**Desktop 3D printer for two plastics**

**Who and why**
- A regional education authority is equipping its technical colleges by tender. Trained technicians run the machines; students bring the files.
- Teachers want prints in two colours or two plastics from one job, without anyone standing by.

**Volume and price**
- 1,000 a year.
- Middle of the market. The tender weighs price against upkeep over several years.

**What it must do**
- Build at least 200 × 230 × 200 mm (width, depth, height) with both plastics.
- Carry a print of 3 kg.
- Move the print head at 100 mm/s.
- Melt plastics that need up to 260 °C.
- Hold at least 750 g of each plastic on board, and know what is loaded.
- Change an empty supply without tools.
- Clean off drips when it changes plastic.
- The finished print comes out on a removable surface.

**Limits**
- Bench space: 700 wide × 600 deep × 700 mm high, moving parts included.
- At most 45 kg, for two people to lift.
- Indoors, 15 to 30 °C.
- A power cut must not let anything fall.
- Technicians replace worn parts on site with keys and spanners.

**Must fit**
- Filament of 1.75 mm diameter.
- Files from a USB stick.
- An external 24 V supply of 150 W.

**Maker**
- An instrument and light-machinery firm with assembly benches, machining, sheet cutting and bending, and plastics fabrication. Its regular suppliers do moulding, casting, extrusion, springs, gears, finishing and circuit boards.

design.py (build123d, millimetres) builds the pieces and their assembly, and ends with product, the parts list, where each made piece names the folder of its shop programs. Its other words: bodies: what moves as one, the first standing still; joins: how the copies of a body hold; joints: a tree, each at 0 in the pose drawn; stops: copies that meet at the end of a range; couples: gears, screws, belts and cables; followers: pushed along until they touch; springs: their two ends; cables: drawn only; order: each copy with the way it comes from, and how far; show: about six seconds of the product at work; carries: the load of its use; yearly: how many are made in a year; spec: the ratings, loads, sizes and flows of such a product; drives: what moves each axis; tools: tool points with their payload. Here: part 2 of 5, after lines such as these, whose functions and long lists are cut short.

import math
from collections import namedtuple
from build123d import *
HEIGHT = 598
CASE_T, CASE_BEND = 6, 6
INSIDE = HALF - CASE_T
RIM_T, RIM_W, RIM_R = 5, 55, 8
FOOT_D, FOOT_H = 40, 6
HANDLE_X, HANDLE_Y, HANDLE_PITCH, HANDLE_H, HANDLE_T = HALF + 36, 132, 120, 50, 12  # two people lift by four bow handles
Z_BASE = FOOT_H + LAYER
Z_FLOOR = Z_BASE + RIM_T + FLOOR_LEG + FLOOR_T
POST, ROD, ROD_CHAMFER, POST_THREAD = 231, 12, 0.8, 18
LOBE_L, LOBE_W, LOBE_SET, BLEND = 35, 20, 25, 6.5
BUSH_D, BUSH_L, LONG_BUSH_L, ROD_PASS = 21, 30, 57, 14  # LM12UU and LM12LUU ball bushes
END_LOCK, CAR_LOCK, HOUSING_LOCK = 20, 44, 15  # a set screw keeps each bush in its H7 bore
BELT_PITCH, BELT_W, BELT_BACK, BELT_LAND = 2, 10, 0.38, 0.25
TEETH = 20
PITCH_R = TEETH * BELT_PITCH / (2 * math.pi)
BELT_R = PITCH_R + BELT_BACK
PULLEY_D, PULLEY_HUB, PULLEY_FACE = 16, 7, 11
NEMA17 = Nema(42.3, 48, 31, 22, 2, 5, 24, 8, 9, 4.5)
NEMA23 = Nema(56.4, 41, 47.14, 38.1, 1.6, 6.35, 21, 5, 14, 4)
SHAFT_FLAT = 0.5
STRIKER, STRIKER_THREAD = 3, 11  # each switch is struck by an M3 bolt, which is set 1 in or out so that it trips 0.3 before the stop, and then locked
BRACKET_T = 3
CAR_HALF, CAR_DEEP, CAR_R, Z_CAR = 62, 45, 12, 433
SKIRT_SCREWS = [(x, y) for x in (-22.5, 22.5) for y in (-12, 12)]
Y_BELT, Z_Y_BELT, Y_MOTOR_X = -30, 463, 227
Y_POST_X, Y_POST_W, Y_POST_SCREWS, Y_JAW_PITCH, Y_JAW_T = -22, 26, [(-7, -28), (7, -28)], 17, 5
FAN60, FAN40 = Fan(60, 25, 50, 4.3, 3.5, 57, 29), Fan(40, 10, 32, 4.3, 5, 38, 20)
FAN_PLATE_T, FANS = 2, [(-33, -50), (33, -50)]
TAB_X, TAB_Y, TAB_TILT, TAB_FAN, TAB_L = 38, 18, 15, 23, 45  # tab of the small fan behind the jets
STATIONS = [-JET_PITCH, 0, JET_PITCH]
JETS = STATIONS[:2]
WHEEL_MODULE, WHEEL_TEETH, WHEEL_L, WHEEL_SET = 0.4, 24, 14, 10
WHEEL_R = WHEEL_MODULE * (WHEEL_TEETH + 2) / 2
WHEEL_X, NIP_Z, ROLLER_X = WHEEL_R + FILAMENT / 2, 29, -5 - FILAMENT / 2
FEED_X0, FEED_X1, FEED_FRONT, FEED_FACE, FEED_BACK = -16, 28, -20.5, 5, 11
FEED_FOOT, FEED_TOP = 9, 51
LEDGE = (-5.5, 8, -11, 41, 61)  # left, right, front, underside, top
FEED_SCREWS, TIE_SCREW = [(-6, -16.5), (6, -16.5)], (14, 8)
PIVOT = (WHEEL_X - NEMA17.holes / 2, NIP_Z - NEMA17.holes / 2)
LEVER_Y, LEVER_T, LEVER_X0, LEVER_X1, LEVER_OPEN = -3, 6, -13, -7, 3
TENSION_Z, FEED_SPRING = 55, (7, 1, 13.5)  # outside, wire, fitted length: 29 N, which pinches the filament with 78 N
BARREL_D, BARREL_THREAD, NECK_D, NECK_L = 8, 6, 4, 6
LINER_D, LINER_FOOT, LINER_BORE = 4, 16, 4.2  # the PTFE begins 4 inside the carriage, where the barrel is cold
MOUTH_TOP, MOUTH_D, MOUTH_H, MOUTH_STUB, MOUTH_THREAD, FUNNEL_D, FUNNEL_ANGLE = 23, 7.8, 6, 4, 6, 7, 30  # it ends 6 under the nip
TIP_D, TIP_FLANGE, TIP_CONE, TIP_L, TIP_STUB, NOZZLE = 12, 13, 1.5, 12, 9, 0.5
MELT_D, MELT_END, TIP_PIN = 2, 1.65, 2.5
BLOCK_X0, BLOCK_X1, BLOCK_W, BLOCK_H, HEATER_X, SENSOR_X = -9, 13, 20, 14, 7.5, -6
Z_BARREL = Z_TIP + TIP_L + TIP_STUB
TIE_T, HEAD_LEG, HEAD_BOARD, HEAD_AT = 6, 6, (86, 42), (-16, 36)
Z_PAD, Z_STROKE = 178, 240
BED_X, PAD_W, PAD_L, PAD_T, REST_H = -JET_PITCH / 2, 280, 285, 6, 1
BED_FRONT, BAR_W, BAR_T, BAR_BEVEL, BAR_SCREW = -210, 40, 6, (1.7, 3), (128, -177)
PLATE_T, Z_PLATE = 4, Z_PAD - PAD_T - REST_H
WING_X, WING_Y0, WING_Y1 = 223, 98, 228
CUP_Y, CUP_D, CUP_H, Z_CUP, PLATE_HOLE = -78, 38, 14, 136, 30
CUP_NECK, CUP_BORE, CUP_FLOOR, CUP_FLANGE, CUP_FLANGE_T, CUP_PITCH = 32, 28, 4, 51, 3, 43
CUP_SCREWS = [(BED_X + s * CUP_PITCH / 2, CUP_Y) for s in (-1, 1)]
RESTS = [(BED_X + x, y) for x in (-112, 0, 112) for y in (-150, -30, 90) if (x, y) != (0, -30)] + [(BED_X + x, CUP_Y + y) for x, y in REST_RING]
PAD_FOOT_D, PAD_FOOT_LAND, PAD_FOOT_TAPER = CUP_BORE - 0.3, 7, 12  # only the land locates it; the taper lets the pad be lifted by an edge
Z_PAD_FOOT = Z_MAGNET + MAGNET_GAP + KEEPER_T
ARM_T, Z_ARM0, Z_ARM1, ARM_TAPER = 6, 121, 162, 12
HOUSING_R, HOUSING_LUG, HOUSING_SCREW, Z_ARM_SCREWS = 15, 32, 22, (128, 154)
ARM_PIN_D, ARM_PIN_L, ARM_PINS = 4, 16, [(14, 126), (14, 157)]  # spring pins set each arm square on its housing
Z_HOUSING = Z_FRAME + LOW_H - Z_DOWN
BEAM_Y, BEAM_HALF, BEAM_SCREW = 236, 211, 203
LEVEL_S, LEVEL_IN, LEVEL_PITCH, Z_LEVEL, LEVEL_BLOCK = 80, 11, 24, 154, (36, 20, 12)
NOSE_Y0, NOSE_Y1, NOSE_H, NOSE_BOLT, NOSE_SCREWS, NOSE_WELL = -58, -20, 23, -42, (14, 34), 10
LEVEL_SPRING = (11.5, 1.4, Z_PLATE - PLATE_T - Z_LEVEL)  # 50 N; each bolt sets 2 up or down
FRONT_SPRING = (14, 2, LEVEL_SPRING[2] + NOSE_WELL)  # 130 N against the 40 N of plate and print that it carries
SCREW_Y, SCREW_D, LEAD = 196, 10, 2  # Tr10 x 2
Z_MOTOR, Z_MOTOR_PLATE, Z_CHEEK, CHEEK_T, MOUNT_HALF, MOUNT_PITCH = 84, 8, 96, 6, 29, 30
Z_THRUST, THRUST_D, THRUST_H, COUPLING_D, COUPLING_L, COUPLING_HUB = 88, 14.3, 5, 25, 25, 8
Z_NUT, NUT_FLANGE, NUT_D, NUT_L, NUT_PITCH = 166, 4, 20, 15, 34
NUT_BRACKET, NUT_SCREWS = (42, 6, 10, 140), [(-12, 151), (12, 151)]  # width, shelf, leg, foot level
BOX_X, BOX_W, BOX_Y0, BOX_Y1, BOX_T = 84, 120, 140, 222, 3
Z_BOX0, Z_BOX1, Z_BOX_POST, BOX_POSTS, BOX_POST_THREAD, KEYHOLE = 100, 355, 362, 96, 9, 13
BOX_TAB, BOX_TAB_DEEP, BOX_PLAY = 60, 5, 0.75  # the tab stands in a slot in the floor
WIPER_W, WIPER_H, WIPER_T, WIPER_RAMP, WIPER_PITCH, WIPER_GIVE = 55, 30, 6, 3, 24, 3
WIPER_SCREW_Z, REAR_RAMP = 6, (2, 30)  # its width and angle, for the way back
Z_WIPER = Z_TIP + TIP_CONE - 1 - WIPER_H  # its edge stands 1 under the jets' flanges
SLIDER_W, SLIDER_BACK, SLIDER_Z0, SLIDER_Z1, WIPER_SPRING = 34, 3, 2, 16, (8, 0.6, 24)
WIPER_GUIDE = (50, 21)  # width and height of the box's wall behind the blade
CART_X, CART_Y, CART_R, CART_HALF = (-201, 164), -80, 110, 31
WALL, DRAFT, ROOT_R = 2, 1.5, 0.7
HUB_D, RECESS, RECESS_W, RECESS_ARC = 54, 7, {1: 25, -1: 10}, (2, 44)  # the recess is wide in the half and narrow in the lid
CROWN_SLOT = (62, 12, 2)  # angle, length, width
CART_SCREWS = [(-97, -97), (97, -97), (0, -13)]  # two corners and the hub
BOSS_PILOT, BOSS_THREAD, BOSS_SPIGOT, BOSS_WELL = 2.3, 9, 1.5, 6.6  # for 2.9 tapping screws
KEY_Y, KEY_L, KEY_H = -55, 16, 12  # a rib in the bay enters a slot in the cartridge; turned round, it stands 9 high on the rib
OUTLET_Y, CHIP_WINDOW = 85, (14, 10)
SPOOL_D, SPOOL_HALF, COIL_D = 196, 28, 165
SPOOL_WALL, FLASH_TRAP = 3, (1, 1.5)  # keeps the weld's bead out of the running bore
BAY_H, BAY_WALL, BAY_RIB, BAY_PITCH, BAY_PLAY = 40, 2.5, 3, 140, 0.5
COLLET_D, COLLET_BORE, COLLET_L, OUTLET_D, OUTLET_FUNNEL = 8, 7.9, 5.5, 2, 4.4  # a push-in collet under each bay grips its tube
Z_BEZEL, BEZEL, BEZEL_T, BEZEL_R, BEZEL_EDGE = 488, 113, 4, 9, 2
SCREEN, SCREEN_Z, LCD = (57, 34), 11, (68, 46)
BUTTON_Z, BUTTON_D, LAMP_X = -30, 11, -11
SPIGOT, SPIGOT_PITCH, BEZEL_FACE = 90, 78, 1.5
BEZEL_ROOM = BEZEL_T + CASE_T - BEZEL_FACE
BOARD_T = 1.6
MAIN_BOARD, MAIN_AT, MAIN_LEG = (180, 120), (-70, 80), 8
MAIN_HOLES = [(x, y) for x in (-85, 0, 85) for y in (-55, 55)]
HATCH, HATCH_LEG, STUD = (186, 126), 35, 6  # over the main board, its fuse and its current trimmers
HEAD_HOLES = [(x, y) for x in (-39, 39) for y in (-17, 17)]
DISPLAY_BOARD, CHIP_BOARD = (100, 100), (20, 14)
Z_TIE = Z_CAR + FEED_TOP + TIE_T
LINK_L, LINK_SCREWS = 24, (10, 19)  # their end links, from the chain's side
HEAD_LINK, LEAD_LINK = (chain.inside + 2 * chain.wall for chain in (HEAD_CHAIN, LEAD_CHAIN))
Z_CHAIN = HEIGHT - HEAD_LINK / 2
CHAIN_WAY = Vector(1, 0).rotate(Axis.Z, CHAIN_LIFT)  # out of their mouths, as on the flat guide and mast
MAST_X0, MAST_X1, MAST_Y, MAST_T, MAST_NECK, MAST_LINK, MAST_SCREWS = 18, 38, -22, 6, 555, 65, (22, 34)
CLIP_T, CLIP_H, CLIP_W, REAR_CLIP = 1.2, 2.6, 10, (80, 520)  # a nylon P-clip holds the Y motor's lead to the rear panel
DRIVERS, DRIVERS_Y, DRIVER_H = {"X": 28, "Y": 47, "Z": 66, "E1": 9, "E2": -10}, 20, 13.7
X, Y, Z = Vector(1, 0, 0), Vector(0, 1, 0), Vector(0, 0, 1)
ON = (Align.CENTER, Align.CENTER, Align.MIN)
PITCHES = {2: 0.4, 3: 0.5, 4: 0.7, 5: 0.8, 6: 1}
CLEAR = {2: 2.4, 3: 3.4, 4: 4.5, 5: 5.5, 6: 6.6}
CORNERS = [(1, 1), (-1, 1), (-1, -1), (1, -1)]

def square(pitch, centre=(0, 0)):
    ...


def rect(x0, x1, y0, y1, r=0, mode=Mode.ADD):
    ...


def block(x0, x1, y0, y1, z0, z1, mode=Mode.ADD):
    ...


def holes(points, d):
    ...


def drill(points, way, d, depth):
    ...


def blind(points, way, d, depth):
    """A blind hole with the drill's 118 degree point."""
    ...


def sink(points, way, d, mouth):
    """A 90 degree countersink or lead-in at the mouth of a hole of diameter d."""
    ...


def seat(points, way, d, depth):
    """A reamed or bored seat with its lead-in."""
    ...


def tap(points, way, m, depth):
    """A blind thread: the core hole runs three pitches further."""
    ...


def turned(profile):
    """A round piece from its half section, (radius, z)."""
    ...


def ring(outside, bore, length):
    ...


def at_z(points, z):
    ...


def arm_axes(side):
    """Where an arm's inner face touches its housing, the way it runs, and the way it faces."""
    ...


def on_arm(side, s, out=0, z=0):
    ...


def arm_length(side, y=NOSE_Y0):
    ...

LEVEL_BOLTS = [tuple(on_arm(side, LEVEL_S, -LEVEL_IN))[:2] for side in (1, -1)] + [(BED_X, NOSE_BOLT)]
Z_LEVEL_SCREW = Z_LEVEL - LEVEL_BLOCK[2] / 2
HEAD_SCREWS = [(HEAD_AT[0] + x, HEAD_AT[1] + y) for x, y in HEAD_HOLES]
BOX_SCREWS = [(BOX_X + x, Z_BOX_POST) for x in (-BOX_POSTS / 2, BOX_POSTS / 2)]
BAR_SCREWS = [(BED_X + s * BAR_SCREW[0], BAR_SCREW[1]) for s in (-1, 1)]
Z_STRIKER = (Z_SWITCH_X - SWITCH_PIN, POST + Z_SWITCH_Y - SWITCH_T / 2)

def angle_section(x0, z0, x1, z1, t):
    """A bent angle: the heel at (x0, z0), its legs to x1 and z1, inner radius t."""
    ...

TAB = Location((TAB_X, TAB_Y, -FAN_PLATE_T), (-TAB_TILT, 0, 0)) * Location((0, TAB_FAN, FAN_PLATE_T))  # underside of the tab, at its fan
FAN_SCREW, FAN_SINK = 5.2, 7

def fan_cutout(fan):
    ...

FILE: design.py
def make_fan_plate():
    t, wide, tab = FAN_PLATE_T, FANS[1][0] + FAN60.side / 2 + 1, FAN40.side / 2 + 2
    with BuildPart() as plate:
        with BuildSketch():
            rect(-wide, wide, FANS[0][1] - FAN60.side / 2 - 1, TAB_Y - 2, 3)
            rect(TAB_X - tab, TAB_X + tab, 0, TAB_Y)
            for centre in FANS:
                with Locations(centre):
                    fan_cutout(FAN60)
            holes([(x, 0) for x in STATIONS], BARREL_D + 3)
            holes(SKIRT_SCREWS, CLEAR[3])
        extrude(amount=t)
        with BuildSketch(Plane.XZ.offset(-TAB_Y)):
            rect(TAB_X - tab, TAB_X + tab, 0, t)
        revolve(axis=Axis((0, TAB_Y, -t), -X), revolution_arc=TAB_TILT)
        with BuildSketch(Plane(TAB)):
            rect(-tab, tab, -TAB_FAN, TAB_L - TAB_FAN)
            fan_cutout(FAN40)
        extrude(amount=t)
        sink([p for centre in FANS for p in at_z(square(FAN60.holes, centre), t)], -Z, FAN_SCREW, FAN_SINK)
        sink([(TAB * Pos(x, y, t)).position for x, y in square(FAN40.holes)], -Plane(TAB).z_dir, FAN_SCREW, FAN_SINK)
    return plate.part


def make_y_belt_post():
    """The origin is on the carriage's top, 22 left of its middle"""
    face, z = Y_BELT - BELT_R - BRACKET_T, Z_Y_BELT - Z_CAR
    with BuildPart() as post:
        with BuildSketch(Plane.YZ):
            angle_section(face, 0, FEED_FRONT - 0.5, z + Y_JAW_PITCH / 2 + 5, BRACKET_T)
        extrude(amount=Y_POST_W / 2, both=True)
        drill(at_z(Y_POST_SCREWS, 0), Z, CLEAR[4], BRACKET_T)
        drill([(0, face, z + s * Y_JAW_PITCH / 2) for s in (-1, 1)], Y, CLEAR[3], BRACKET_T)
    return post.part


def make_tie_plate():
    """Ties the feeds together and carries the head board and the mast"""
    (x, y), (w, h) = HEAD_AT, HEAD_BOARD
    with BuildPart() as plate:
        with BuildSketch():
            rect(x - w / 2 - 1, x + w / 2 + 1, y - h / 2 - 1, y + h / 2 + 1, 3)
            for jet in JETS:
                rect(jet + TIE_SCREW[0] - 4, jet + TIE_SCREW[0] + 12, TIE_SCREW[1] - 4, y, 2)
            rect(MAST_X0, MAST_X1, MAST_Y + MAST_T, y - h / 2 + 4, 1)
            holes([(jet + TIE_SCREW[0], TIE_SCREW[1]) for jet in JETS], CLEAR[3])
            holes(HEAD_SCREWS, 3)
            rect(x - 30, x + 30, y - 11, y + 11, 5, Mode.SUBTRACT)
        extrude(amount=TIE_T)
        tap([(x, MAST_Y + MAST_T, TIE_T / 2) for x in MAST_SCREWS], Y, 3, 8)
    return plate.part


def make_mast():
    """Holds the moving end of the head's chain; it lies flat, y is its height"""
    foot = Z_TIE - TIE_T
    with BuildPart() as mast:
        with BuildSketch() as outline:
            Polygon((MAST_X0, foot), (MAST_X1, foot), (MAST_X1, MAST_NECK), (MAST_LINK, HEIGHT - HEAD_LINK), (MAST_LINK, HEIGHT), (MAST_LINK - LINK_L, HEIGHT), (MAST_X0, MAST_NECK), align=None)
            fillet(outline.vertices(), 1)
            holes([(x, foot + TIE_T / 2) for x in MAST_SCREWS], CLEAR[3])
            holes([Vector(MAST_LINK, Z_CHAIN) - CHAIN_WAY * s for s in LINK_SCREWS], 3)
        extrude(amount=MAST_T)
    return mast.part


# ---------------------------------------------------------------- Feeds and jets

FEED_MOTOR_SCREWS = [p for p in square(NEMA17.holes, (WHEEL_X, NIP_Z)) if math.dist(p, PIVOT) > 1]
TENSION_Y = LEVER_Y - LEVER_T / 2
BUSH_LONG, BUSH_STEP, BUSH_BORE, JOURNAL_R = FEED_FACE - LEVER_Y + LEVER_T + 0.5, FEED_FACE - LEVER_Y - 0.2, 3.2, (5 - 0.05) / 2
BUSH_OUTLINE = [(3.5, 0), (3.5, BUSH_STEP), (JOURNAL_R, BUSH_STEP), (JOURNAL_R, BUSH_LONG - 0.3), (JOURNAL_R - 0.3, BUSH_LONG)]


def make_feed_body():
    left, right, front, under, top = LEDGE
    with BuildPart() as body:
        with BuildSketch(Plane.XZ.offset(-FEED_BACK)) as back:
            rect(FEED_X0, FEED_X1, 0, FEED_TOP)
            rect(left, right, under, top)
            holes([(WHEEL_X, NIP_Z)], NEMA17.pilot + 0.1)
            holes(square(NEMA17.holes, (WHEEL_X, NIP_Z)), CLEAR[3])
        extrude(amount=FEED_BACK - FEED_FACE)
        block(FEED_X0, FEED_X1, FEED_FRONT, FEED_FACE, 0, FEED_FOOT)
        block(left, right, front, FEED_FACE, under, top)
        sink([(x, FEED_FACE, z) for x, z in FEED_MOTOR_SCREWS], Y, CLEAR[3], 2.24 * 3)
        seat([(0, 0, 0)], Z, BARREL_D, FEED_FOOT)
        drill([(0, FEED_FRONT, FEED_FOOT / 2)], Y, 4, -FEED_FRONT)  # the jet's clamp screw
        drill(at_z(FEED_SCREWS, 0), Z, CLEAR[3], FEED_FOOT)
        tap([(0, 0, top)], -Z, 5, 5.5)
        drill([(0, 0, top)], -Z, 2.2, top - under)
        drill([(left, TENSION_Y, TENSION_Z)], X, 3, right - left)
        tap([(*TIE_SCREW, FEED_TOP)], -Z, 3, 7)
    return body.part


def make_feed_lever():
    """Lies flat: x as on the feed, y its height. Its toe meets the foot when it is open."""
    toe = FEED_FOOT + (PIVOT[0] - FEED_X0) * math.tan(math.radians(LEVER_OPEN))
    with BuildPart() as lever:
        with BuildSketch():
            Polygon((FEED_X0, toe), (PIVOT[0] + 4, toe), (PIVOT[0] + 4, NIP_Z - 9), (ROLLER_X + 4, NIP_Z - 3), (ROLLER_X + 4, NIP_Z + 3), (LEVER_X1, NIP_Z + 12),
                    (LEVER_X1, TENSION_Z + 12), (LEVER_X0, TENSION_Z + 12), (LEVER_X0, NIP_Z), (FEED_X0, PIVOT[1] + 4), align=None)
            holes([PIVOT], 5)
            holes([(ROLLER_X, NIP_Z)], 3)
        extrude(amount=LEVER_T)
        drill([(LEVER_X0, TENSION_Z, LEVER_T / 2)], X, 4, LEVER_X1 - LEVER_X0)
    return lever.part


def make_lever_bush():
    return turned([(BUSH_BORE / 2, 0), *BUSH_OUTLINE, (BUSH_BORE / 2, BUSH_LONG)])


def make_drive_wheel():
    pitch_r = WHEEL_MODULE * WHEEL_TEETH / 2
    base = pitch_r * math.cos(math.radians(20))

    def flank(r):
        a = math.acos(min(base / r, 1))
        turn = math.pi / (2 * WHEEL_TEETH) + math.tan(math.radians(20)) - math.radians(20) - math.tan(a) + a
        return r * math.cos(turn), r * math.sin(turn)

    root = pitch_r - 1.25 * WHEEL_MODULE
    side = [flank(r) for r in (root - 0.1, base, pitch_r, WHEEL_R)]
    with BuildPart() as wheel:
        with BuildSketch():
            Circle(root)
            with PolarLocations(0, WHEEL_TEETH):
                Polygon(*[(x, -y) for x, y in side], *side[::-1], align=None)
            Circle(NEMA17.shaft / 2, mode=Mode.SUBTRACT)
        extrude(amount=WHEEL_L)
        drill([(0, 0, WHEEL_SET)], Y, 3, WHEEL_R + 1)
    return wheel.part


BARREL_L, BARREL_R = Z_CAR + MOUTH_TOP - MOUTH_H - Z_BARREL, BARREL_D / 2 - 0.02
BARREL_OUTLINE = [(2.3, 0), (3, 0.7), (3, BARREL_THREAD), (NECK_D / 2, BARREL_THREAD), (NECK_D / 2, BARREL_THREAD + NECK_L), (BARREL_R, BARREL_THREAD + NECK_L),
                  (BARREL_R, BARREL_L - 0.3), (BARREL_R - 0.3, BARREL_L)]
MOUTH_OUTLINE = [(1.9, -MOUTH_STUB), (2.5, 0.6 - MOUTH_STUB), (2.5, -1.2), (1.9, -1.2), (1.9, 0), (MOUTH_D / 2, 0), (MOUTH_D / 2, MOUTH_H)]
LINER_SEAT = LINER_FOOT - 0.3 * (LINER_BORE - LINER_D)  # it centres itself on the drill's cone
LINER_L = BARREL_L - MOUTH_STUB - 0.2 - LINER_SEAT
TIP_OUTLINE = [(0.6, 0), (2.5, TIP_CONE), (TIP_FLANGE / 2, TIP_CONE), (TIP_FLANGE / 2, TIP_CONE + 1), (TIP_D / 2, TIP_CONE + 1), (TIP_D / 2, TIP_L),
               (2.3, TIP_L), (2.3, TIP_L + 1.5), (3, TIP_L + 1.5), (3, TIP_L + TIP_STUB - 0.7), (2.3, TIP_L + TIP_STUB)]


def funnel_depth(mouth, bore):
    return (mouth - bore) / 2 / math.tan(math.radians(FUNNEL_ANGLE))


def make_jet_barrel():
    """Bare steel from the melt up to the cold end. The neck (40 K/W) passes 5 W at 260 C; above it the barrel lies in its pasted seat in the fan-cooled carriage,
    and is within 10 K of it 3 further up. Cold-drawn bar: the Y drive's full 61 N at the tip gives 340 MPa in the neck."""
    bore = [(2.5, BARREL_L), (2.5, BARREL_L - MOUTH_THREAD), (LINER_BORE / 2, BARREL_L - MOUTH_THREAD), (LINER_BORE / 2, LINER_FOOT), (MELT_D / 2, LINER_FOOT - 0.3 * (LINER_BORE - MELT_D))]
    return turned([(MELT_D / 2, 0), *BARREL_OUTLINE, *bore])


def make_jet_mouth():
    """Keeps the liner in, and gathers the filament right under the nip. It goes in by hand, with threadlocker."""
    return turned([(MELT_D / 2, -MOUTH_STUB), *MOUTH_OUTLINE, (FUNNEL_D / 2, MOUTH_H), (MELT_D / 2, MOUTH_H - funnel_depth(FUNNEL_D, MELT_D))])


def make_jet_tip():
    with BuildPart() as tip:
        add(turned([(NOZZLE / 2, 0), *TIP_OUTLINE, (MELT_D / 2, TIP_L + TIP_STUB), (MELT_D / 2, MELT_END), (NOZZLE / 2, MELT_END - 0.3 * (MELT_D - NOZZLE))]))
        with Locations(Plane((0, TIP_D / 2, TIP_L - 4), z_dir=-Y)):  # for a pin spanner
            add(turned([(0, 0), (TIP_PIN / 2, 0), (TIP_PIN / 2, TIP_PIN), (0, 1.3 * TIP_PIN)]), mode=Mode.SUBTRACT)
    return tip.part


def make_heater_block():
    with BuildPart() as heater:
        with BuildSketch():
            rect(BLOCK_X0, BLOCK_X1, -BLOCK_W / 2, BLOCK_W / 2, 2)
            holes([(0, 0)], 6)
        extrude(amount=BLOCK_H)
        drill([(HEATER_X, BLOCK_W / 2, BLOCK_H / 2)], -Y, 6, BLOCK_W)
        drill([(SENSOR_X, BLOCK_W / 2, BLOCK_H / 2)], -Y, 3, BLOCK_W)
        drill([(x, 0, BLOCK_H) for x in (HEATER_X, SENSOR_X)], -Z, 3, BLOCK_H / 2)
    return heater.part


def coil_spring(outside, wire, length):
    return ring(outside, outside - 2 * wire, length)


def make_feed_spring():
    return coil_spring(*FEED_SPRING)


def make_level_spring():
    return coil_spring(*LEVEL_SPRING)


def make_front_level_spring():
    return coil_spring(*FRONT_SPRING)


def make_wiper_spring():
    return coil_spring(*WIPER_SPRING)


# ---------------------------------------------------------------- Bed

def z_housing(side):
    """Carries a long ball bush, the beam and an arm; the origin is on the post's axis."""
    post, height = Vector(side * POST, POST), Z_ARM1 - Z_HOUSING
    lug = [Vector(), on_arm(side, 0) - post, on_arm(side, HOUSING_LUG) - post, Vector(-side * 40, -10), Vector(-side * 40, BEAM_Y - POST), Vector(0, BEAM_Y - POST)]
    with BuildPart() as housing:
        with BuildSketch() as plan:
            Circle(HOUSING_R)
            Polygon(*[(p.X, p.Y) for p in lug][::-side], align=None)
            fillet(plan.vertices().sort_by_distance((-side * HOUSING_R, BEAM_Y - POST, 0))[0], BLEND)
        extrude(amount=height)
        drill([(0, 0, 0)], Z, ROD_PASS, height)
        seat([(0, 0, 0)], Z, BUSH_D, LONG_BUSH_L)
        diagonal = Vector(side, 1).normalized()
        drill([diagonal * HOUSING_R + Z * HOUSING_LOCK], -diagonal, 3, HOUSING_R)
        tap([on_arm(side, HOUSING_SCREW, 0, z - Z_HOUSING) - post for z in Z_ARM_SCREWS], -arm_axes(side)[2], 5, 11)
        tap([(side * (BEAM_SCREW - POST), BEAM_Y - POST, z - Z_HOUSING) for z in Z_ARM_SCREWS], -Y, 5, 11)
        blind([on_arm(side, s, 0, z - Z_HOUSING) - post for s, z in ARM_PINS], -arm_axes(side)[2], ARM_PIN_D, ARM_PIN_L - ARM_T + 1)
        if side < 0:
            tap([Vector(*Z_STRIKER, height) - post], -Z, 3, STRIKER_THREAD)
    return housing.part


def make_z_housing_right():
    return z_housing(1)


def make_z_housing_left():
    return z_housing(-1)


def arm_screws(side):
    """Along the arm, and level: on the housing, the levelling block and the nose."""
    return ([(HOUSING_SCREW, z) for z in Z_ARM_SCREWS] + [(LEVEL_S + s * LEVEL_PITCH / 2, Z_LEVEL_SCREW) for s in (-1, 1)]
            + [(arm_length(side) - s, Z_LEVEL - NOSE_H / 2) for s in NOSE_SCREWS])


def bed_arm(side):
    length = arm_length(side)
    with BuildPart() as arm:
        with BuildSketch() as outline:
            Polygon((0, Z_ARM0), (2 * LEVEL_S, Z_ARM0), (length, Z_ARM0 + ARM_TAPER), (length, Z_ARM1), (0, Z_ARM1), align=None)
            fillet(outline.vertices(), 3)
            holes(arm_screws(side), CLEAR[5])
            holes(ARM_PINS, ARM_PIN_D)
        extrude(amount=ARM_T)
    return arm.part


def make_arm_right():
    return bed_arm(1)


def make_arm_left():
    return bed_arm(-1)


BEAM_SCREWS = [(s * BEAM_SCREW, z) for s in (-1, 1) for z in Z_ARM_SCREWS] + NUT_SCREWS


def make_beam():
    with BuildPart() as beam:
        with BuildSketch():
            rect(-BEAM_HALF, BEAM_HALF, Z_ARM0, Z_ARM1, 3)
            holes(BEAM_SCREWS, CLEAR[5])
        extrude(amount=ARM_T)
    return beam.part


def make_nose():
    """Joins the arms; the origin is under the front bolt, whose spring stands in a well."""
    origin = Vector(BED_X, NOSE_BOLT)
    corners = [on_arm(side, arm_length(side, y)) - origin for side, y in ((1, NOSE_Y0), (1, NOSE_Y1), (-1, NOSE_Y1), (-1, NOSE_Y0))]
    with BuildPart() as nose:
        with BuildSketch():
            Polygon(*[(p.X, p.Y) for p in corners], align=None)
            holes([(0, 0)], CLEAR[5])
        extrude(amount=NOSE_H)
        drill([Z * NOSE_H], -Z, FRONT_SPRING[0] + 0.6, NOSE_WELL)
        for side in (-1, 1):
            tap([on_arm(side, arm_length(side) - s, 0, NOSE_H / 2) - origin for s in NOSE_SCREWS], -arm_axes(side)[2], 5, 11)
    return nose.part


def make_level_block():
    length, deep, high = LEVEL_BLOCK
    with BuildPart() as level:
        with BuildSketch():
            rect(-length / 2, length / 2, 0, deep, 1)
            holes([(0, LEVEL_IN)], CLEAR[5])
        extrude(amount=high)
        tap([(s * LEVEL_PITCH / 2, 0, high / 2) for s in (-1, 1)], Y, 5, 11)
    return level.part


def make_nut_bracket():
    """The origin is on the screw's axis, on the nut's flange."""
    wide, shelf, leg, foot = NUT_BRACKET
    back, z = BEAM_Y - SCREW_Y, Z_NUT + NUT_FLANGE
    with BuildPart() as bracket:
        block(-wide / 2, wide / 2, -14, back, 0, shelf)
        block(-wide / 2, wide / 2, back - leg, back, foot - z, 0)
        drill([(0, 0, 0)], Z, NUT_D + 0.5, shelf)
        drill([(s * NUT_PITCH / 2, 0, 0) for s in (-1, 1)], Z, 4, shelf)
        drill([(x, back, level - z) for x, level in NUT_SCREWS], -Y, 5, leg)
    return bracket.part


def make_print_plate():
    half, waist, ear = PAD_W / 2 - 2, PAD_W / 2 - 16, BAR_SCREW[1] - 9
    notch = (BOX_X - BOX_W / 2 - 5, BOX_X + BOX_W / 2 + 5, BOX_Y0 - 14)
    with BuildPart() as plate:
        with BuildSketch() as outline:
            Polygon((BED_X - half, ear), (BED_X + half, ear), (BED_X + half, ear + 18), (BED_X + waist, ear + 36), (BED_X + waist, WING_Y0), (WING_X, WING_Y0), (WING_X, WING_Y1),
                    (WING_X - 40, WING_Y1), (notch[1], WING_Y1 - 30), (notch[1], notch[2]), (notch[0], notch[2]), (notch[0], SCREW_Y - 19), (-80, SCREW_Y - 19), (40 - WING_X, WING_Y1),
                    (-WING_X, WING_Y1), (-WING_X, WING_Y0), (BED_X - waist, WING_Y0), (BED_X - waist, ear + 36), (BED_X - half, ear + 18), align=None)
            fillet(outline.vertices(), 2)
            holes([(BED_X, CUP_Y)], PLATE_HOLE)
            holes(CUP_SCREWS, 3)
            holes(LEVEL_BOLTS, CLEAR[5])
            holes([Z_STRIKER], 10)
            with Locations(*BAR_SCREWS):  # the bar is pushed back against the pad before it is tightened
                SlotCenterToCenter(2, CLEAR[4], rotation=90, mode=Mode.SUBTRACT)
            holes(RESTS, 4.5)
        extrude(amount=PLATE_T)
        sink(at_z(LEVEL_BOLTS, PLATE_T), -Z, CLEAR[5], 2.24 * 5)
    return plate.part


def make_pad():
    with BuildPart() as pad:
        with BuildSketch():
            rect(-PAD_W / 2, PAD_W / 2, 0, PAD_L, 1)
        extrude(amount=PAD_T)
    return pad.part


BAR_SECTION = [(0, 0), (BAR_W, 0), (BAR_W, BAR_T - BAR_BEVEL[1]), (BAR_W - BAR_BEVEL[0], BAR_T), (BAR_BEVEL[0], BAR_T), (0, BAR_T - BAR_BEVEL[1])]


def make_stabiliser_bar():
    """Its rear bevel leads the pad down behind it."""
    screws = [(x - BED_X, y - BED_FRONT, BAR_T) for x, y in BAR_SCREWS]
    with BuildPart() as bar:
        with BuildSketch(Plane.YZ):
            Polygon(*BAR_SECTION, align=None)
        extrude(amount=PAD_W / 2, both=True)
        drill(screws, -Z, CLEAR[4], BAR_T)
        sink(screws, -Z, CLEAR[4], 2.24 * 4)
    return bar.part


PAD_FOOT_H = Z_PAD - PAD_T - Z_PAD_FOOT
PAD_FOOT_CONE = PAD_FOOT_H - PAD_FOOT_LAND
PAD_FOOT_OUTLINE = [(PAD_FOOT_D / 2 - PAD_FOOT_CONE * math.tan(math.radians(PAD_FOOT_TAPER)), 0), (PAD_FOOT_D / 2, PAD_FOOT_CONE), (PAD_FOOT_D / 2, PAD_FOOT_H)]
CUP_L = Z_PLATE - PLATE_T - Z_CUP
CUP_OUTLINE = [(CUP_D / 2 - 1, 0), (CUP_D / 2, 1), (CUP_D / 2, CUP_H), (CUP_NECK / 2, CUP_H), (CUP_NECK / 2, CUP_L - CUP_FLANGE_T), (CUP_FLANGE / 2, CUP_L - CUP_FLANGE_T), (CUP_FLANGE / 2, CUP_L)]


def make_pad_foot():
    return turned([(0, 0), *PAD_FOOT_OUTLINE, (0, PAD_FOOT_H)])


def make_magnet_cup():
    """Hangs from the print plate, so the magnet follows it when it is levelled."""
    with BuildPart() as cup:
        add(turned([(CLEAR[4] / 2, 0), *CUP_OUTLINE, (CUP_BORE / 2, CUP_L), (CUP_BORE / 2, CUP_FLOOR), (CLEAR[4] / 2, CUP_FLOOR)]))
        drill([(s * CUP_PITCH / 2, 0, CUP_L) for s in (-1, 1)], -Z, CLEAR[3], CUP_FLANGE_T)
    return cup.part


def make_motor_cheek():
    """One of the two uprights beside the Z motor; it lies flat, y is its height."""
    foot = Z_BASE + RIM_T
    with BuildPart() as cheek:
        with BuildSketch():
            rect(1 - MOUNT_HALF, MOUNT_HALF - 1, 0, Z_CHEEK - foot, 2)
            holes([(s * MOUNT_PITCH / 2, Z_MOTOR + Z_MOTOR_PLATE / 2 - foot) for s in (-1, 1)], CLEAR[4])
        extrude(amount=CHEEK_T)
        tap([(s * MOUNT_PITCH / 2, 0, CHEEK_T / 2) for s in (-1, 1)], Y, 4, 9)
    return cheek.part


def make_z_motor_plate():
    with BuildPart() as plate:
        with BuildSketch():
            RectangleRounded(2 * MOUNT_HALF, 2 * MOUNT_HALF, 1)
            holes([(0, 0)], 9)
            holes(square(NEMA23.holes), 4)
        extrude(amount=Z_MOTOR_PLATE)
        drill([(0, 0, 0)], Z, NEMA23.pilot + 0.1, 2)
        drill([(0, 0, Z_THRUST - Z_MOTOR)], Z, THRUST_D + 0.2, Z_MOTOR_PLATE)  # thrust bearing that takes the bed's weight off the motor
        for s in (-1, 1):
            tap([(s * MOUNT_HALF, y, Z_MOTOR_PLATE / 2) for y in (-MOUNT_PITCH / 2, MOUNT_PITCH / 2)], -X * s, 4, 7)
    return plate.part


# ---------------------------------------------------------------- Waste box and wiper

def make_box_front():
    spring, low = WIPER_SPRING[0] / 2 + 0.5, Z_WIPER - WIPER_SPRING[2]
    with BuildPart() as front:
        with BuildSketch() as outline:
            rect(-BOX_W / 2, BOX_W / 2, Z_BOX0, Z_BOX1)
            rect(-BOX_TAB / 2, BOX_TAB / 2, Z_FLOOR - BOX_TAB_DEEP, Z_BOX0 + 5, 2)
            fillet([v for v in outline.vertices() if abs(v.X) == BOX_TAB / 2 and v.Y == Z_BOX0], 15)
            rect(-WIPER_GUIDE[0] / 2, WIPER_GUIDE[0] / 2, Z_WIPER, Z_WIPER + WIPER_GUIDE[1], 3)
            rect(-SLIDER_W / 2 - 0.25, SLIDER_W / 2 + 0.25, Z_WIPER + SLIDER_Z0 - WIPER_GIVE, Z_WIPER + SLIDER_Z1, mode=Mode.SUBTRACT)
            rect(-spring, spring, low, Z_WIPER + SLIDER_Z0, mode=Mode.SUBTRACT)
            rect(-2.5, 2.5, low - 2, low + 5, 1)  # peg for the spring
        extrude(amount=BOX_T)
    return front.part


def make_box_back():
    with BuildPart() as back:
        with BuildSketch():
            rect(-BOX_W / 2, BOX_W / 2, Z_BOX0, Z_BOX_POST + 9)
            holes([(x - BOX_X, z - KEYHOLE) for x, z in BOX_SCREWS], KEYHOLE)
            with Locations(*[(x - BOX_X, z - 4) for x, z in BOX_SCREWS]):
                SlotCenterToCenter(KEYHOLE, 5.4, rotation=90, mode=Mode.SUBTRACT)
        extrude(amount=BOX_T)
    return back.part


def make_box_side():
    with BuildPart() as side:
        block(0, BOX_Y1 - BOX_Y0 - 2 * BOX_T, 0, Z_BOX1 - Z_BOX0, 0, BOX_T)
    return side.part


def make_box_bottom():
    with BuildPart() as bottom:
        block(BOX_T - BOX_W / 2, BOX_W / 2 - BOX_T, 0, BOX_Y1 - BOX_Y0 - 2 * BOX_T, 0, BOX_T)
    return bottom.part


BOX_POST_L = INSIDE - BOX_Y1 - 0.2
BOX_POST_OUTLINE = [(3.7, 0), (4, 0.3), (4, BOX_POST_L), (2.5, BOX_POST_L), (2.5, BOX_POST_L + 3.4), (6, BOX_POST_L + 3.4), (6, BOX_POST_L + 5.9), (5.5, BOX_POST_L + 6.4)]


def make_box_post():
    with BuildPart() as post:
        add(turned([(0, 0), *BOX_POST_OUTLINE, (0, BOX_POST_OUTLINE[-1][1])]))
        tap([(0, 0, 0)], Z, 4, BOX_POST_THREAD)
    return post.part


WIPER_SCREWS = [(s * WIPER_PITCH / 2, WIPER_SCREW_Z) for s in (-1, 1)]
REAR_RAMP_H = REAR_RAMP[0] * math.tan(math.radians(REAR_RAMP[1]))


def make_wiper_blade():
    with BuildPart() as blade:
        with BuildSketch():
            rect(-WIPER_W / 2, WIPER_W / 2, 0, WIPER_H, 3)
            holes(WIPER_SCREWS, CLEAR[3])
        extrude(amount=WIPER_T)
        sink(at_z(WIPER_SCREWS, WIPER_T), -Z, CLEAR[3], 2.24 * 3)
        with BuildSketch(Plane.YZ):  # the ramps that the tip rides up
            Polygon((WIPER_H - REAR_RAMP_H, 0), (WIPER_H, 0), (WIPER_H, REAR_RAMP[0]), align=None)
            Polygon((WIPER_H - WIPER_RAMP, WIPER_T), (WIPER_H, WIPER_T - WIPER_RAMP), (WIPER_H, WIPER_T), align=None)
        extrude(amount=WIPER_W, both=True, mode=Mode.SUBTRACT)
    return blade.part


def make_wiper_slider():
    """Rides in the box's window and closes it from behind; the spring's peg points down."""
    with BuildPart() as slider:
        with BuildSketch():
            rect(-SLIDER_W / 2 - 4, SLIDER_W / 2 + 4, 0, WIPER_GUIDE[1], 2)
        extrude(amount=SLIDER_BACK)
        with BuildSketch(Plane.XY.offset(SLIDER_BACK)):
            rect(-SLIDER_W / 2, SLIDER_W / 2, SLIDER_Z0, SLIDER_Z1, 1)
            rect(-2.5, 2.5, -4, SLIDER_Z1 - 2, 1)
        extrude(amount=BOX_T + 0.4)
        drill(at_z(WIPER_SCREWS, 0), Z, 3, SLIDER_BACK + BOX_T + 0.4)
    return slider.part


# ---------------------------------------------------------------- Cartridges

def drafted(sketch, z0, z1, angle):
    return extrude(sketch.moved(Pos(0, 0, z0)), amount=z1 - z0, taper=angle, mode=Mode.PRIVATE)


def cartridge_outline(inset=0):
    r, c = CART_R - inset, 8 - inset
    with BuildSketch() as plan:
        with BuildLine():
            ThreePointArc((r, 0), (0, r), (-r, 0))
            FilletPolyline((-r, 0), (-r, -r), (r, -r), (r, 0), radius=c)
        make_face()
    return plan.sketch


def grip_sector(inner, outer, wider=0):
    """The plan of a finger recess in the rim."""
    rays = [X.rotate(Axis.Z, angle) * 2 * outer for angle in (RECESS_ARC[0] - wider, RECESS_ARC[1] + wider)]
    with BuildSketch() as sector:
        Polygon((0, 0), *[(ray.X, ray.Y) for ray in rays], align=None)
        Circle(outer, mode=Mode.INTERSECT)
        Circle(inner, mode=Mode.SUBTRACT)
    return sector.sketch


def cartridge_skin():
    """The outside of a half: parted at z = 0, its face at the top."""
    with BuildPart() as skin:
        add(drafted(cartridge_outline(), 0, CART_HALF, DRAFT))
        fillet(skin.edges().group_by(Axis.Z)[-1], 2.5)
    return skin.part


def hub_hollow():
    """The round opening in the face, with the finger bar across it."""
    with BuildPart() as hollow:
        add(turned([(0, WALL), (HUB_D / 2 - (CART_HALF - WALL) * SLOPE, WALL), (HUB_D / 2, CART_HALF), (0, CART_HALF)]))
        with BuildSketch(Plane.YZ):
            Polygon((-1.3, WALL), (1.3, WALL), (0.9, CART_HALF - 6), (-0.9, CART_HALF - 6), align=None)
        extrude(amount=HUB_D, both=True, mode=Mode.SUBTRACT)
    return hollow.part


SLOPE = math.tan(math.radians(DRAFT))
AXLE_R = HUB_D / 2 + WALL - CART_HALF * SLOPE  # where the two axle tubes meet


BOSS_R = BOSS_PILOT / 2 + WALL


def drafted_pin(r, z0, z1):
    return turned([(0, z0), (r, z0), (r + (z1 - z0) * SLOPE, z1), (0, z1)])


def screw_wells(hand):
    """Cored from the face at the two corners: in the lid they take the screws' heads."""
    r, floor = (BOSS_PILOT / 2, BOSS_THREAD) if hand > 0 else (BOSS_WELL / 2, BOSS_SPIGOT + WALL)
    return [drafted_pin(r, floor, CART_HALF).moved(Pos(point)) for point in CART_SCREWS[:2]]


def cartridge_shell(hand):
    """hand 1 is the half, with spigots and pilot holes; -1 the lid, with their sockets."""
    deep, wide = CART_HALF - WALL, RECESS_W[hand]
    boss, hub_boss = (BOSS_R, BOSS_THREAD) if hand > 0 else (BOSS_WELL / 2 + WALL, BOSS_SPIGOT + WALL)
    with BuildPart() as half:
        add(cartridge_skin())
        add(drafted(cartridge_outline(WALL), 0, deep, DRAFT), mode=Mode.SUBTRACT)
        add(drafted_pin(AXLE_R, 0, deep))
        with Locations(*CART_SCREWS[:2]):
            add(drafted_pin(boss, 0, deep))
        fillet(half.edges().filter_by_position(Axis.Z, deep - 0.01, deep + 0.01), ROOT_R)
        add([hub_hollow(), *screw_wells(hand)], mode=Mode.SUBTRACT)
        with Locations(CART_SCREWS[2]):
            Cone(boss + hub_boss * SLOPE, boss, hub_boss, align=ON)
        if hand > 0:
            with Locations(*CART_SCREWS):
                add(turned([(0, -BOSS_SPIGOT), (BOSS_R - 0.4, -BOSS_SPIGOT), (BOSS_R, 0.4 - BOSS_SPIGOT), (BOSS_R, 0), (0, 0)]))
            with Locations(*at_z(CART_SCREWS, -BOSS_SPIGOT)):
                Cone(BOSS_PILOT / 2 + 0.1, BOSS_PILOT / 2, BOSS_SPIGOT + BOSS_THREAD, align=ON, mode=Mode.SUBTRACT)
        else:
            drill(at_z(CART_SCREWS, 0), Z, 2 * BOSS_R + 0.3, BOSS_SPIGOT)
            drill(at_z(CART_SCREWS, 0), Z, CLEAR[3], hub_boss)
        lining = drafted(grip_sector(CART_R - RECESS - WALL, CART_R - 1.5, 1), 0, deep + 0.5, -0.6)
        recess = drafted(grip_sector(CART_R - RECESS, CART_R + 9), 0, wide, 0.6)
        coring = drafted(grip_sector(CART_R - RECESS + 0.4, CART_R - WALL - 0.6, -0.3), wide, deep, 0.6)
        for feature, mode in ((lining, Mode.ADD), (recess, Mode.SUBTRACT), (coring, Mode.SUBTRACT)):
            add([feature, feature.mirror(Plane.YZ)], mode=mode)
        with BuildSketch(Plane.XZ.offset(CART_R - 5)):  # window for the chip's contacts, slot for the bay's key, the filament's outlet
            for x, w, h in ((0, CHIP_WINDOW[0] / 2, CHIP_WINDOW[1] / 2), (hand * KEY_Y, KEY_L / 2 + 1.5, 2)):
                Polygon((x - w, 0), (x + w, 0), (x + w - 0.3, h), (x + 0.3 - w, h), align=None)
            with Locations((hand * OUTLET_Y, 0)):
                Circle(2.5)
        extrude(amount=6, mode=Mode.SUBTRACT)
        if hand > 0:
            angle, length, width = CROWN_SLOT
            with Locations(Rot(0, 0, angle), Rot(0, 0, 180 - angle)), Locations((CART_R - 1, 0)):
                Box(3 * WALL, length, width, align=ON, mode=Mode.SUBTRACT)
    return half.part


def make_cartridge_half():
    return cartridge_shell(1)


def make_cartridge_lid():
    return cartridge_shell(-1)


SPOOL_BORE = AXLE_R + 0.3


def make_spool_half():
    top, (trap, high) = SPOOL_BORE + SPOOL_HALF * SLOPE, FLASH_TRAP
    return turned([(SPOOL_BORE + trap, 0), (SPOOL_BORE + SPOOL_WALL, 0), (top + SPOOL_WALL - WALL * SLOPE, SPOOL_HALF - WALL), (SPOOL_D / 2, SPOOL_HALF - WALL), (SPOOL_D / 2, SPOOL_HALF), (top, SPOOL_HALF),
                   (SPOOL_BORE + high * SLOPE, high), (SPOOL_BORE + trap - high * SLOPE, high)])


def bay_plan(grow):
    with BuildSketch() as plan:
        RectangleRounded(2 * (CART_HALF + BAY_PLAY + grow), 2 * (CART_R + BAY_PLAY + grow), 1 + grow)
    return plan.sketch


def bay_skin():
    """The outside, with the boss for the tube's collet."""
    r = COLLET_BORE / 2
    with BuildPart() as skin:
        add(drafted(bay_plan(BAY_WALL), 0, BAY_H, -1))
        with Locations((0, OUTLET_Y)):
            add(turned([(r + 0.3, -COLLET_L), (r + WALL, -COLLET_L), (r + WALL + COLLET_L * SLOPE, 0), (r, 0), (r, 0.3 - COLLET_L)]))
    return skin.part


CONTACT_D = 10


def make_bay():
    with BuildPart() as bay:
        add(bay_skin())
        add(drafted(bay_plan(0), BAY_WALL, BAY_H, -1), mode=Mode.SUBTRACT)
        fillet(bay.edges().filter_by_position(Axis.Z, BAY_WALL - 0.01, BAY_WALL + 0.01), ROOT_R)
        with BuildSketch(Plane.XY.offset(BAY_WALL)):  # ribs that the cartridge stands on
            with Locations(*[(0, s * y) for y in (40, 98) for s in (-1, 1)]):
                Rectangle(2 * CART_HALF - 6, 1.5)
        extrude(amount=BAY_RIB + 1, taper=1)
        with BuildSketch(Plane.XZ):  # their tops follow the cartridge's draft
            low, rise = BAY_WALL + BAY_RIB, (CART_HALF - 1) * SLOPE
            Polygon((0, low), (CART_HALF - 1, low + rise), (0, low + 20), (1 - CART_HALF, low + rise), align=None)
        extrude(amount=CART_R - 5, both=True, mode=Mode.SUBTRACT)
        drill([(0, s * BAY_PITCH / 2, 0) for s in (-1, 1)], Z, CLEAR[4], BAY_WALL)
        drill([(0, 0, 0)], Z, CONTACT_D, BAY_WALL)
        with BuildSketch(Plane.XY.offset(BAY_WALL)):  # the key
            with Locations((0, KEY_Y)):
                Rectangle(WALL, KEY_L)
        extrude(amount=KEY_H, taper=1)
        drill([(0, OUTLET_Y, 0)], Z, OUTLET_D, BAY_WALL)  # as wide as the tube's bore, which stands under it
        deep = funnel_depth(OUTLET_FUNNEL, OUTLET_D)
        with Locations((0, OUTLET_Y, BAY_WALL - deep)):
            Cone(OUTLET_D / 2, OUTLET_FUNNEL / 2, deep, align=ON, mode=Mode.SUBTRACT)
    return bay.part

# ---------------------------------------------------------------- Display and boards

def make_bezel():
    """The origin is the middle of its back, which lies on the case; the spigot passes through."""
    with BuildPart() as bezel:
        with BuildSketch():
            RectangleRounded(BEZEL, BEZEL, BEZEL_R)
        extrude(amount=BEZEL_T)
        chamfer(bezel.edges().group_by(Axis.Z)[-1], BEZEL_EDGE)
        with BuildSketch():
            RectangleRounded(SPIGOT, SPIGOT, 5)
        extrude(amount=-CASE_T)
        with BuildSketch(Plane.XY.offset(-CASE_T)):
            with Locations((0, SCREEN_Z)):
                RectangleRounded(LCD[0] + 4, LCD[1] + 4, 4.5)
            rect(LAMP_X - 6, 10, BUTTON_Z - 10, BUTTON_Z + 10, 4.5)
        extrude(amount=BEZEL_ROOM, mode=Mode.SUBTRACT)
        with BuildSketch():
            with Locations((0, SCREEN_Z)):
                RectangleRounded(*SCREEN, 2)
        extrude(amount=BEZEL_T, mode=Mode.SUBTRACT)
        drill([(0, BUTTON_Z, 0)], Z, BUTTON_D, BEZEL_T)
        drill([(LAMP_X, BUTTON_Z, 0)], Z, 3.2, BEZEL_T)
        tap(at_z(square(SPIGOT_PITCH), -CASE_T), Z, 3, 5.5)
    return bezel.part


TACT_H = 7
BUTTON_H = BEZEL_T + CASE_T - TACT_H  # flush with the bezel, so that a brushing hand doesn't press it
BUTTON_FLANGE = BEZEL_ROOM - TACT_H - 0.4  # the play keeps a tall switch from being held down
BUTTON_OUTLINE = [(6.5, 0), (6.5, BUTTON_FLANGE), (BUTTON_D / 2 - 0.05, BUTTON_FLANGE), (BUTTON_D / 2 - 0.05, BUTTON_H - 0.5), (BUTTON_D / 2 - 0.55, BUTTON_H)]


def make_button():
    return turned([(0, 0), *BUTTON_OUTLINE, (0, BUTTON_OUTLINE[-1][1])])


def bare_board(size, screws=()):
    with BuildPart() as board:
        with BuildSketch():
            RectangleRounded(*size, 2)
            if screws:
                holes(screws, 3.2)
        extrude(amount=BOARD_T)
    return board.part


def make_main_board():
    return bare_board(MAIN_BOARD, MAIN_HOLES)


def make_head_board():
    return bare_board(HEAD_BOARD, HEAD_HOLES)


def make_display_board():
    return bare_board(DISPLAY_BOARD, square(SPIGOT_PITCH))


def make_chip_board():
    return bare_board(CHIP_BOARD)


# ---------------------------------------------------------------- Bought parts

def screw(head, m, length, key, top, socket):
    """The head's half section starts on the shank; the shank points to -z."""
    with BuildPart() as piece:
        add(turned([(0, -length), (m / 2 - 0.1 * m, -length), (m / 2, 0.1 * m - length), *head, (0, top)]))
        with BuildSketch(Plane.XY.offset(top)):
            RegularPolygon(key / 2, 6, major_radius=False)
        extrude(amount=-socket, mode=Mode.SUBTRACT)
    return piece.part


def cap_screw(m, length):
    r, key = {2: (1.9, 1.5), 3: (2.75, 2.5), 4: (3.5, 3), 5: (4.25, 4)}[m]
    return screw([(m / 2, 0), (r, 0), (r, 0.9 * m), (r - 0.1 * m, m)], m, length, key, m, 0.55 * m)


def button_screw(m, length):
    r, k, key = 0.95 * m, 0.55 * m, {3: 2, 4: 2.5, 5: 3}[m]
    return screw([(m / 2, 0), (r, 0), (r, 0.15 * k), (0.9 * r, 0.4 * k), (0.7 * r, 0.72 * k), (0.42 * r, k)], m, length, key, k, 0.6 * k)


def sunk_screw(m, length):
    return screw([(m / 2, -0.62 * m), (1.12 * m, 0)], m, length, {3: 2, 4: 2.5, 5: 3, 6: 4}[m], 0, 0.4 * m)


def set_screw(m, length):
    return screw([(m / 2, 0)], m, length, m / 2, 0, 0.4 * length)


def fan_screw():
    return screw([(2.5, -1), (FAN_SINK / 2, 0)], 5, 7, 2.5, 0, 1.5)


def tapping_screw():
    """2.9 x 9.5, pan head."""
    return screw([(1.45, 0), (2.75, 0), (2.75, 1.4), (1.8, 2.4)], 2.9, 9.5, 2, 2.4, 1.4)


def spring_pin(d, length):
    with BuildPart() as piece:
        add(turned([(0.3 * d, 0), (0.3 * d, -length), (0.4 * d, -length), (d / 2, 0.75 - length), (d / 2, -0.75), (0.4 * d, 0)]))
        block(-0.06 * d, 0.06 * d, -d, 0, -length, 0, Mode.SUBTRACT)
    return piece.part


def hexagon(flats, bore, length):
    with BuildPart() as piece:
        with BuildSketch():
            RegularPolygon(flats / 2, 6, major_radius=False)
            Circle(bore / 2, mode=Mode.SUBTRACT)
        extrude(amount=length)
    return piece.part


def nut(m):
    return hexagon(*{3: (5.5, 3, 2.4), 4: (7, 4, 3.2), 5: (8, 5, 4.7)}[m])


def hex_bolt(length):
    """M3."""
    with BuildPart() as piece:
        add(hexagon(5.5, 3, 2))
        add(turned([(0, -length), (1.2, -length), (1.5, 0.3 - length), (1.5, 2), (0, 2)]))
    return piece.part


def lock_nut():
    with BuildPart() as piece:
        add(nut(5))
        add(ring(7.5, 5, 6.2))
    return piece.part


def washer(m):
    return ring(*{2: (5, 2.2, 0.3), 3: (7, 3.2, 0.5), 4: (9, 4.3, 0.8), 5: (10, 5.3, 1)}[m])


def standoff_depth(length):
    return min(length - 1.5, STUD)


def stud_standoff(length):
    """M3, tapped above, with a stud below z = 0."""
    down, flats, pitch = (Align.CENTER, Align.CENTER, Align.MAX), 5.5, PITCHES[3]
    with BuildPart() as standoff:
        Cylinder(0.59 * flats, length, align=ON)
        chamfer(standoff.edges().filter_by(GeomType.CIRCLE), 0.08 * flats)
        with BuildSketch():
            RegularPolygon(flats / 2, 6, major_radius=False, rotation=30)
        extrude(amount=length, mode=Mode.INTERSECT)
        with Locations((0, 0, length)):
            Cylinder(1.5, standoff_depth(length), align=down, mode=Mode.SUBTRACT)
        Cylinder(1.5 - 0.65 * pitch, 1.5 * pitch, align=down)  # undercut
        with Locations((0, 0, -1.5 * pitch)):
            Cylinder(1.5, STUD - 1.5 * pitch, align=down)
        chamfer(standoff.edges().group_by(Axis.Z)[0], 0.6 * pitch)
    return standoff.part


def clip_axis(d):
    """Where a P-clip holds its cable, from its screw."""
    return Vector(-d / 2 - 8, 0, d / 2 + CLIP_T)


def p_clip(d):
    """The origin is under the cable, which runs along y."""
    hole, axis = -clip_axis(d).X, clip_axis(d).Z
    loop, bend, upper, end = axis - CLIP_T / 2, 1 + CLIP_T / 2, CLIP_H - CLIP_T / 2, hole + CLIP_W / 2
    fall = math.asin((axis - upper - bend) / (loop + bend))
    knee = (loop + bend) * math.cos(fall)
    with BuildPart() as band:
        with BuildLine(Plane.XZ) as path:
            Line((end, CLIP_T / 2), (0, CLIP_T / 2))
            CenterArc((0, axis), loop, -90, -270 - math.degrees(fall))
            CenterArc((knee, upper + bend), bend, 180 - math.degrees(fall), 90 + math.degrees(fall))
            Line((knee, upper), (end, upper))
        with BuildSketch(Plane(origin=(end, 0, CLIP_T / 2), x_dir=Y, z_dir=-X)):
            Rectangle(CLIP_W, CLIP_T)
        sweep(path=path.line)
        with Locations((hole, 0)):
            Cylinder(2.2, 10, mode=Mode.SUBTRACT)
        fillet(band.edges().filter_by(Axis.Z).group_by(Axis.X)[-1], 0.4 * CLIP_W)
    return band.part


def end_link(chain):
    """The chain leaves at x = 0, toward -x; what it carries is tied into the open channel."""
    outer = chain.inside + 2 * chain.wall
    with BuildPart() as link:
        block(0, LINK_L, -outer / 2, outer / 2, 0, outer)
        block(0, LINK_L, -chain.inside / 2, chain.inside / 2, chain.wall, outer - chain.wall, Mode.SUBTRACT)
        block(5, LINK_L, -chain.inside / 2, chain.inside / 2, chain.wall, outer, Mode.SUBTRACT)
        drill([(s, 0, 0) for s in LINK_SCREWS], Z, CLEAR[3], chain.wall)
        sink([(s, 0, chain.wall) for s in LINK_SCREWS], -Z, CLEAR[3], 2.24 * 3)
    return link.part


def heat_sink(side, high, base, fins, screws=()):
    with BuildPart() as piece:
        Box(side, side, base, align=ON)
        with GridLocations(1, (side - 1) / (fins - 1), 1, fins):
            Box(side, 1, high, align=ON)
        for x, y in screws:
            with Locations((x, y)):
                Box(FAN40.side - FAN40.holes, FAN40.side - FAN40.holes, high, align=ON)
                Cylinder(CLEAR[3] / 2, high, align=ON, mode=Mode.SUBTRACT)
    return piece.part


def make_stepper_driver():
    """The carrier with its chip, on two socket strips."""
    with BuildPart() as driver:
        with GridLocations(12.7, 1, 2, 1):
            Box(2.5, 20.3, 11, align=ON)
        block(-7.6, 7.6, -10.15, 10.15, 11, 11 + BOARD_T)
        block(-2.2, 2.2, -4.85, 4.85, 11, DRIVER_H)
    return driver.part


def make_foot():
    return turned([(0, 0), (FOOT_D / 2 - 2, 0), (FOOT_D / 2, FOOT_H), (0, FOOT_H)])


def make_bow_handle():
    """Stands on z = 0, its bar along y; tapped from below."""
    half, t = HANDLE_PITCH / 2, HANDLE_T
    with BuildPart() as handle:
        with BuildSketch(Plane.YZ):
            rect(-half - t / 2, half + t / 2, -HANDLE_H, HANDLE_H, 16)
            rect(t / 2 - half, half - t / 2, -2 * HANDLE_H, HANDLE_H - t, 6, Mode.SUBTRACT)
            rect(-2 * half, 2 * half, 0, 2 * HANDLE_H, mode=Mode.INTERSECT)
        extrude(amount=t / 2, both=True)
        for k in (0, -1):
            chamfer(handle.edges().group_by(Axis.X)[k], 2)
        drill([(0, s * half, 0) for s in (-1, 1)], Z, 5, 10)
    return handle.part


def ball_bush(length):
    r, b = BUSH_D / 2, ROD / 2 + 0.02
    grooves = [p for z in (3.5, length - 4.8) for p in ((r, z), (r - 0.5, z), (r - 0.5, z + 1.3), (r, z + 1.3))]
    return turned([(b, 0), (r - 0.4, 0), (r, 0.4), *grooves, (r, length - 0.4), (r - 0.4, length), (b, length)])


def motor_slice(nema, top, height):
    with BuildPart() as piece:
        block(-nema.side / 2, nema.side / 2, -nema.side / 2, nema.side / 2, top - height, top)
        chamfer(piece.edges().filter_by(Axis.Z), nema.corner)
        if nema is NEMA23 and top < 0:  # room for the screws behind the flange
            for sx, sy in CORNERS:
                near = nema.holes / 2 - 4.6
                block(sx * near, sx * nema.side, sy * near, sy * nema.side, top - height, top, Mode.SUBTRACT)
    return piece.part


def motor_caps(nema):
    with BuildPart() as caps:
        add(motor_slice(nema, 0, nema.front))
        Cylinder(nema.pilot / 2, nema.boss, align=ON)
        drill([Z * nema.boss], -Z, nema.shaft + 0.2, nema.boss + nema.front - 1)
        drill(at_z(square(nema.holes), 0), -Z, *((5.1, 5) if nema is NEMA23 else (3, 4.5)))
        add(motor_slice(nema, nema.rear - nema.length, nema.rear))
        block(-6, 6, -nema.side / 2 - 2, 0, 1.5 - nema.length, 7.5 - nema.length)  # keyed socket
    return caps.part


def motor_stator(nema):
    return motor_slice(nema, -nema.front, nema.length - nema.front - nema.rear)


def motor_shaft(nema):
    r = nema.shaft / 2
    with BuildPart() as shaft:
        add(turned([(0, 1.2 - nema.front), (r, 1.2 - nema.front), (r, nema.reach - 0.4), (r - 0.4, nema.reach), (0, nema.reach)]))
        block(-r, r, r - SHAFT_FLAT, r, nema.reach - 15, nema.reach, Mode.SUBTRACT)
    return shaft.part


def toothed_wheel(bore):
    """Two flanges and the teeth between them, from z = 0."""
    r = PITCH_R - BELT_LAND
    with BuildPart() as wheel:
        with BuildSketch(Plane.XY.offset(1)):
            Circle(r)
            with PolarLocations(r, TEETH, start_angle=180 / TEETH):
                Polygon((0.3, 0.7), (-0.45, 0.58), (-0.75, 0.3), (-0.75, -0.3), (-0.45, -0.58), (0.3, -0.7), align=None, mode=Mode.SUBTRACT)
        extrude(amount=PULLEY_FACE)
        with Locations((0, 0, 0), (0, 0, PULLEY_FACE + 1)):
            Cylinder(PULLEY_D / 2, 1, align=ON)
        drill([(0, 0, 0)], Z, bore, PULLEY_FACE + 2)
    return wheel.part


def pulley(bore):
    with BuildPart() as piece:
        add(ring(PULLEY_D, bore, PULLEY_HUB))
        add(toothed_wheel(bore).moved(Pos(0, 0, PULLEY_HUB)))
        drill([(0, 0, PULLEY_HUB / 2)], Y, 3, PULLEY_D)
    return piece.part
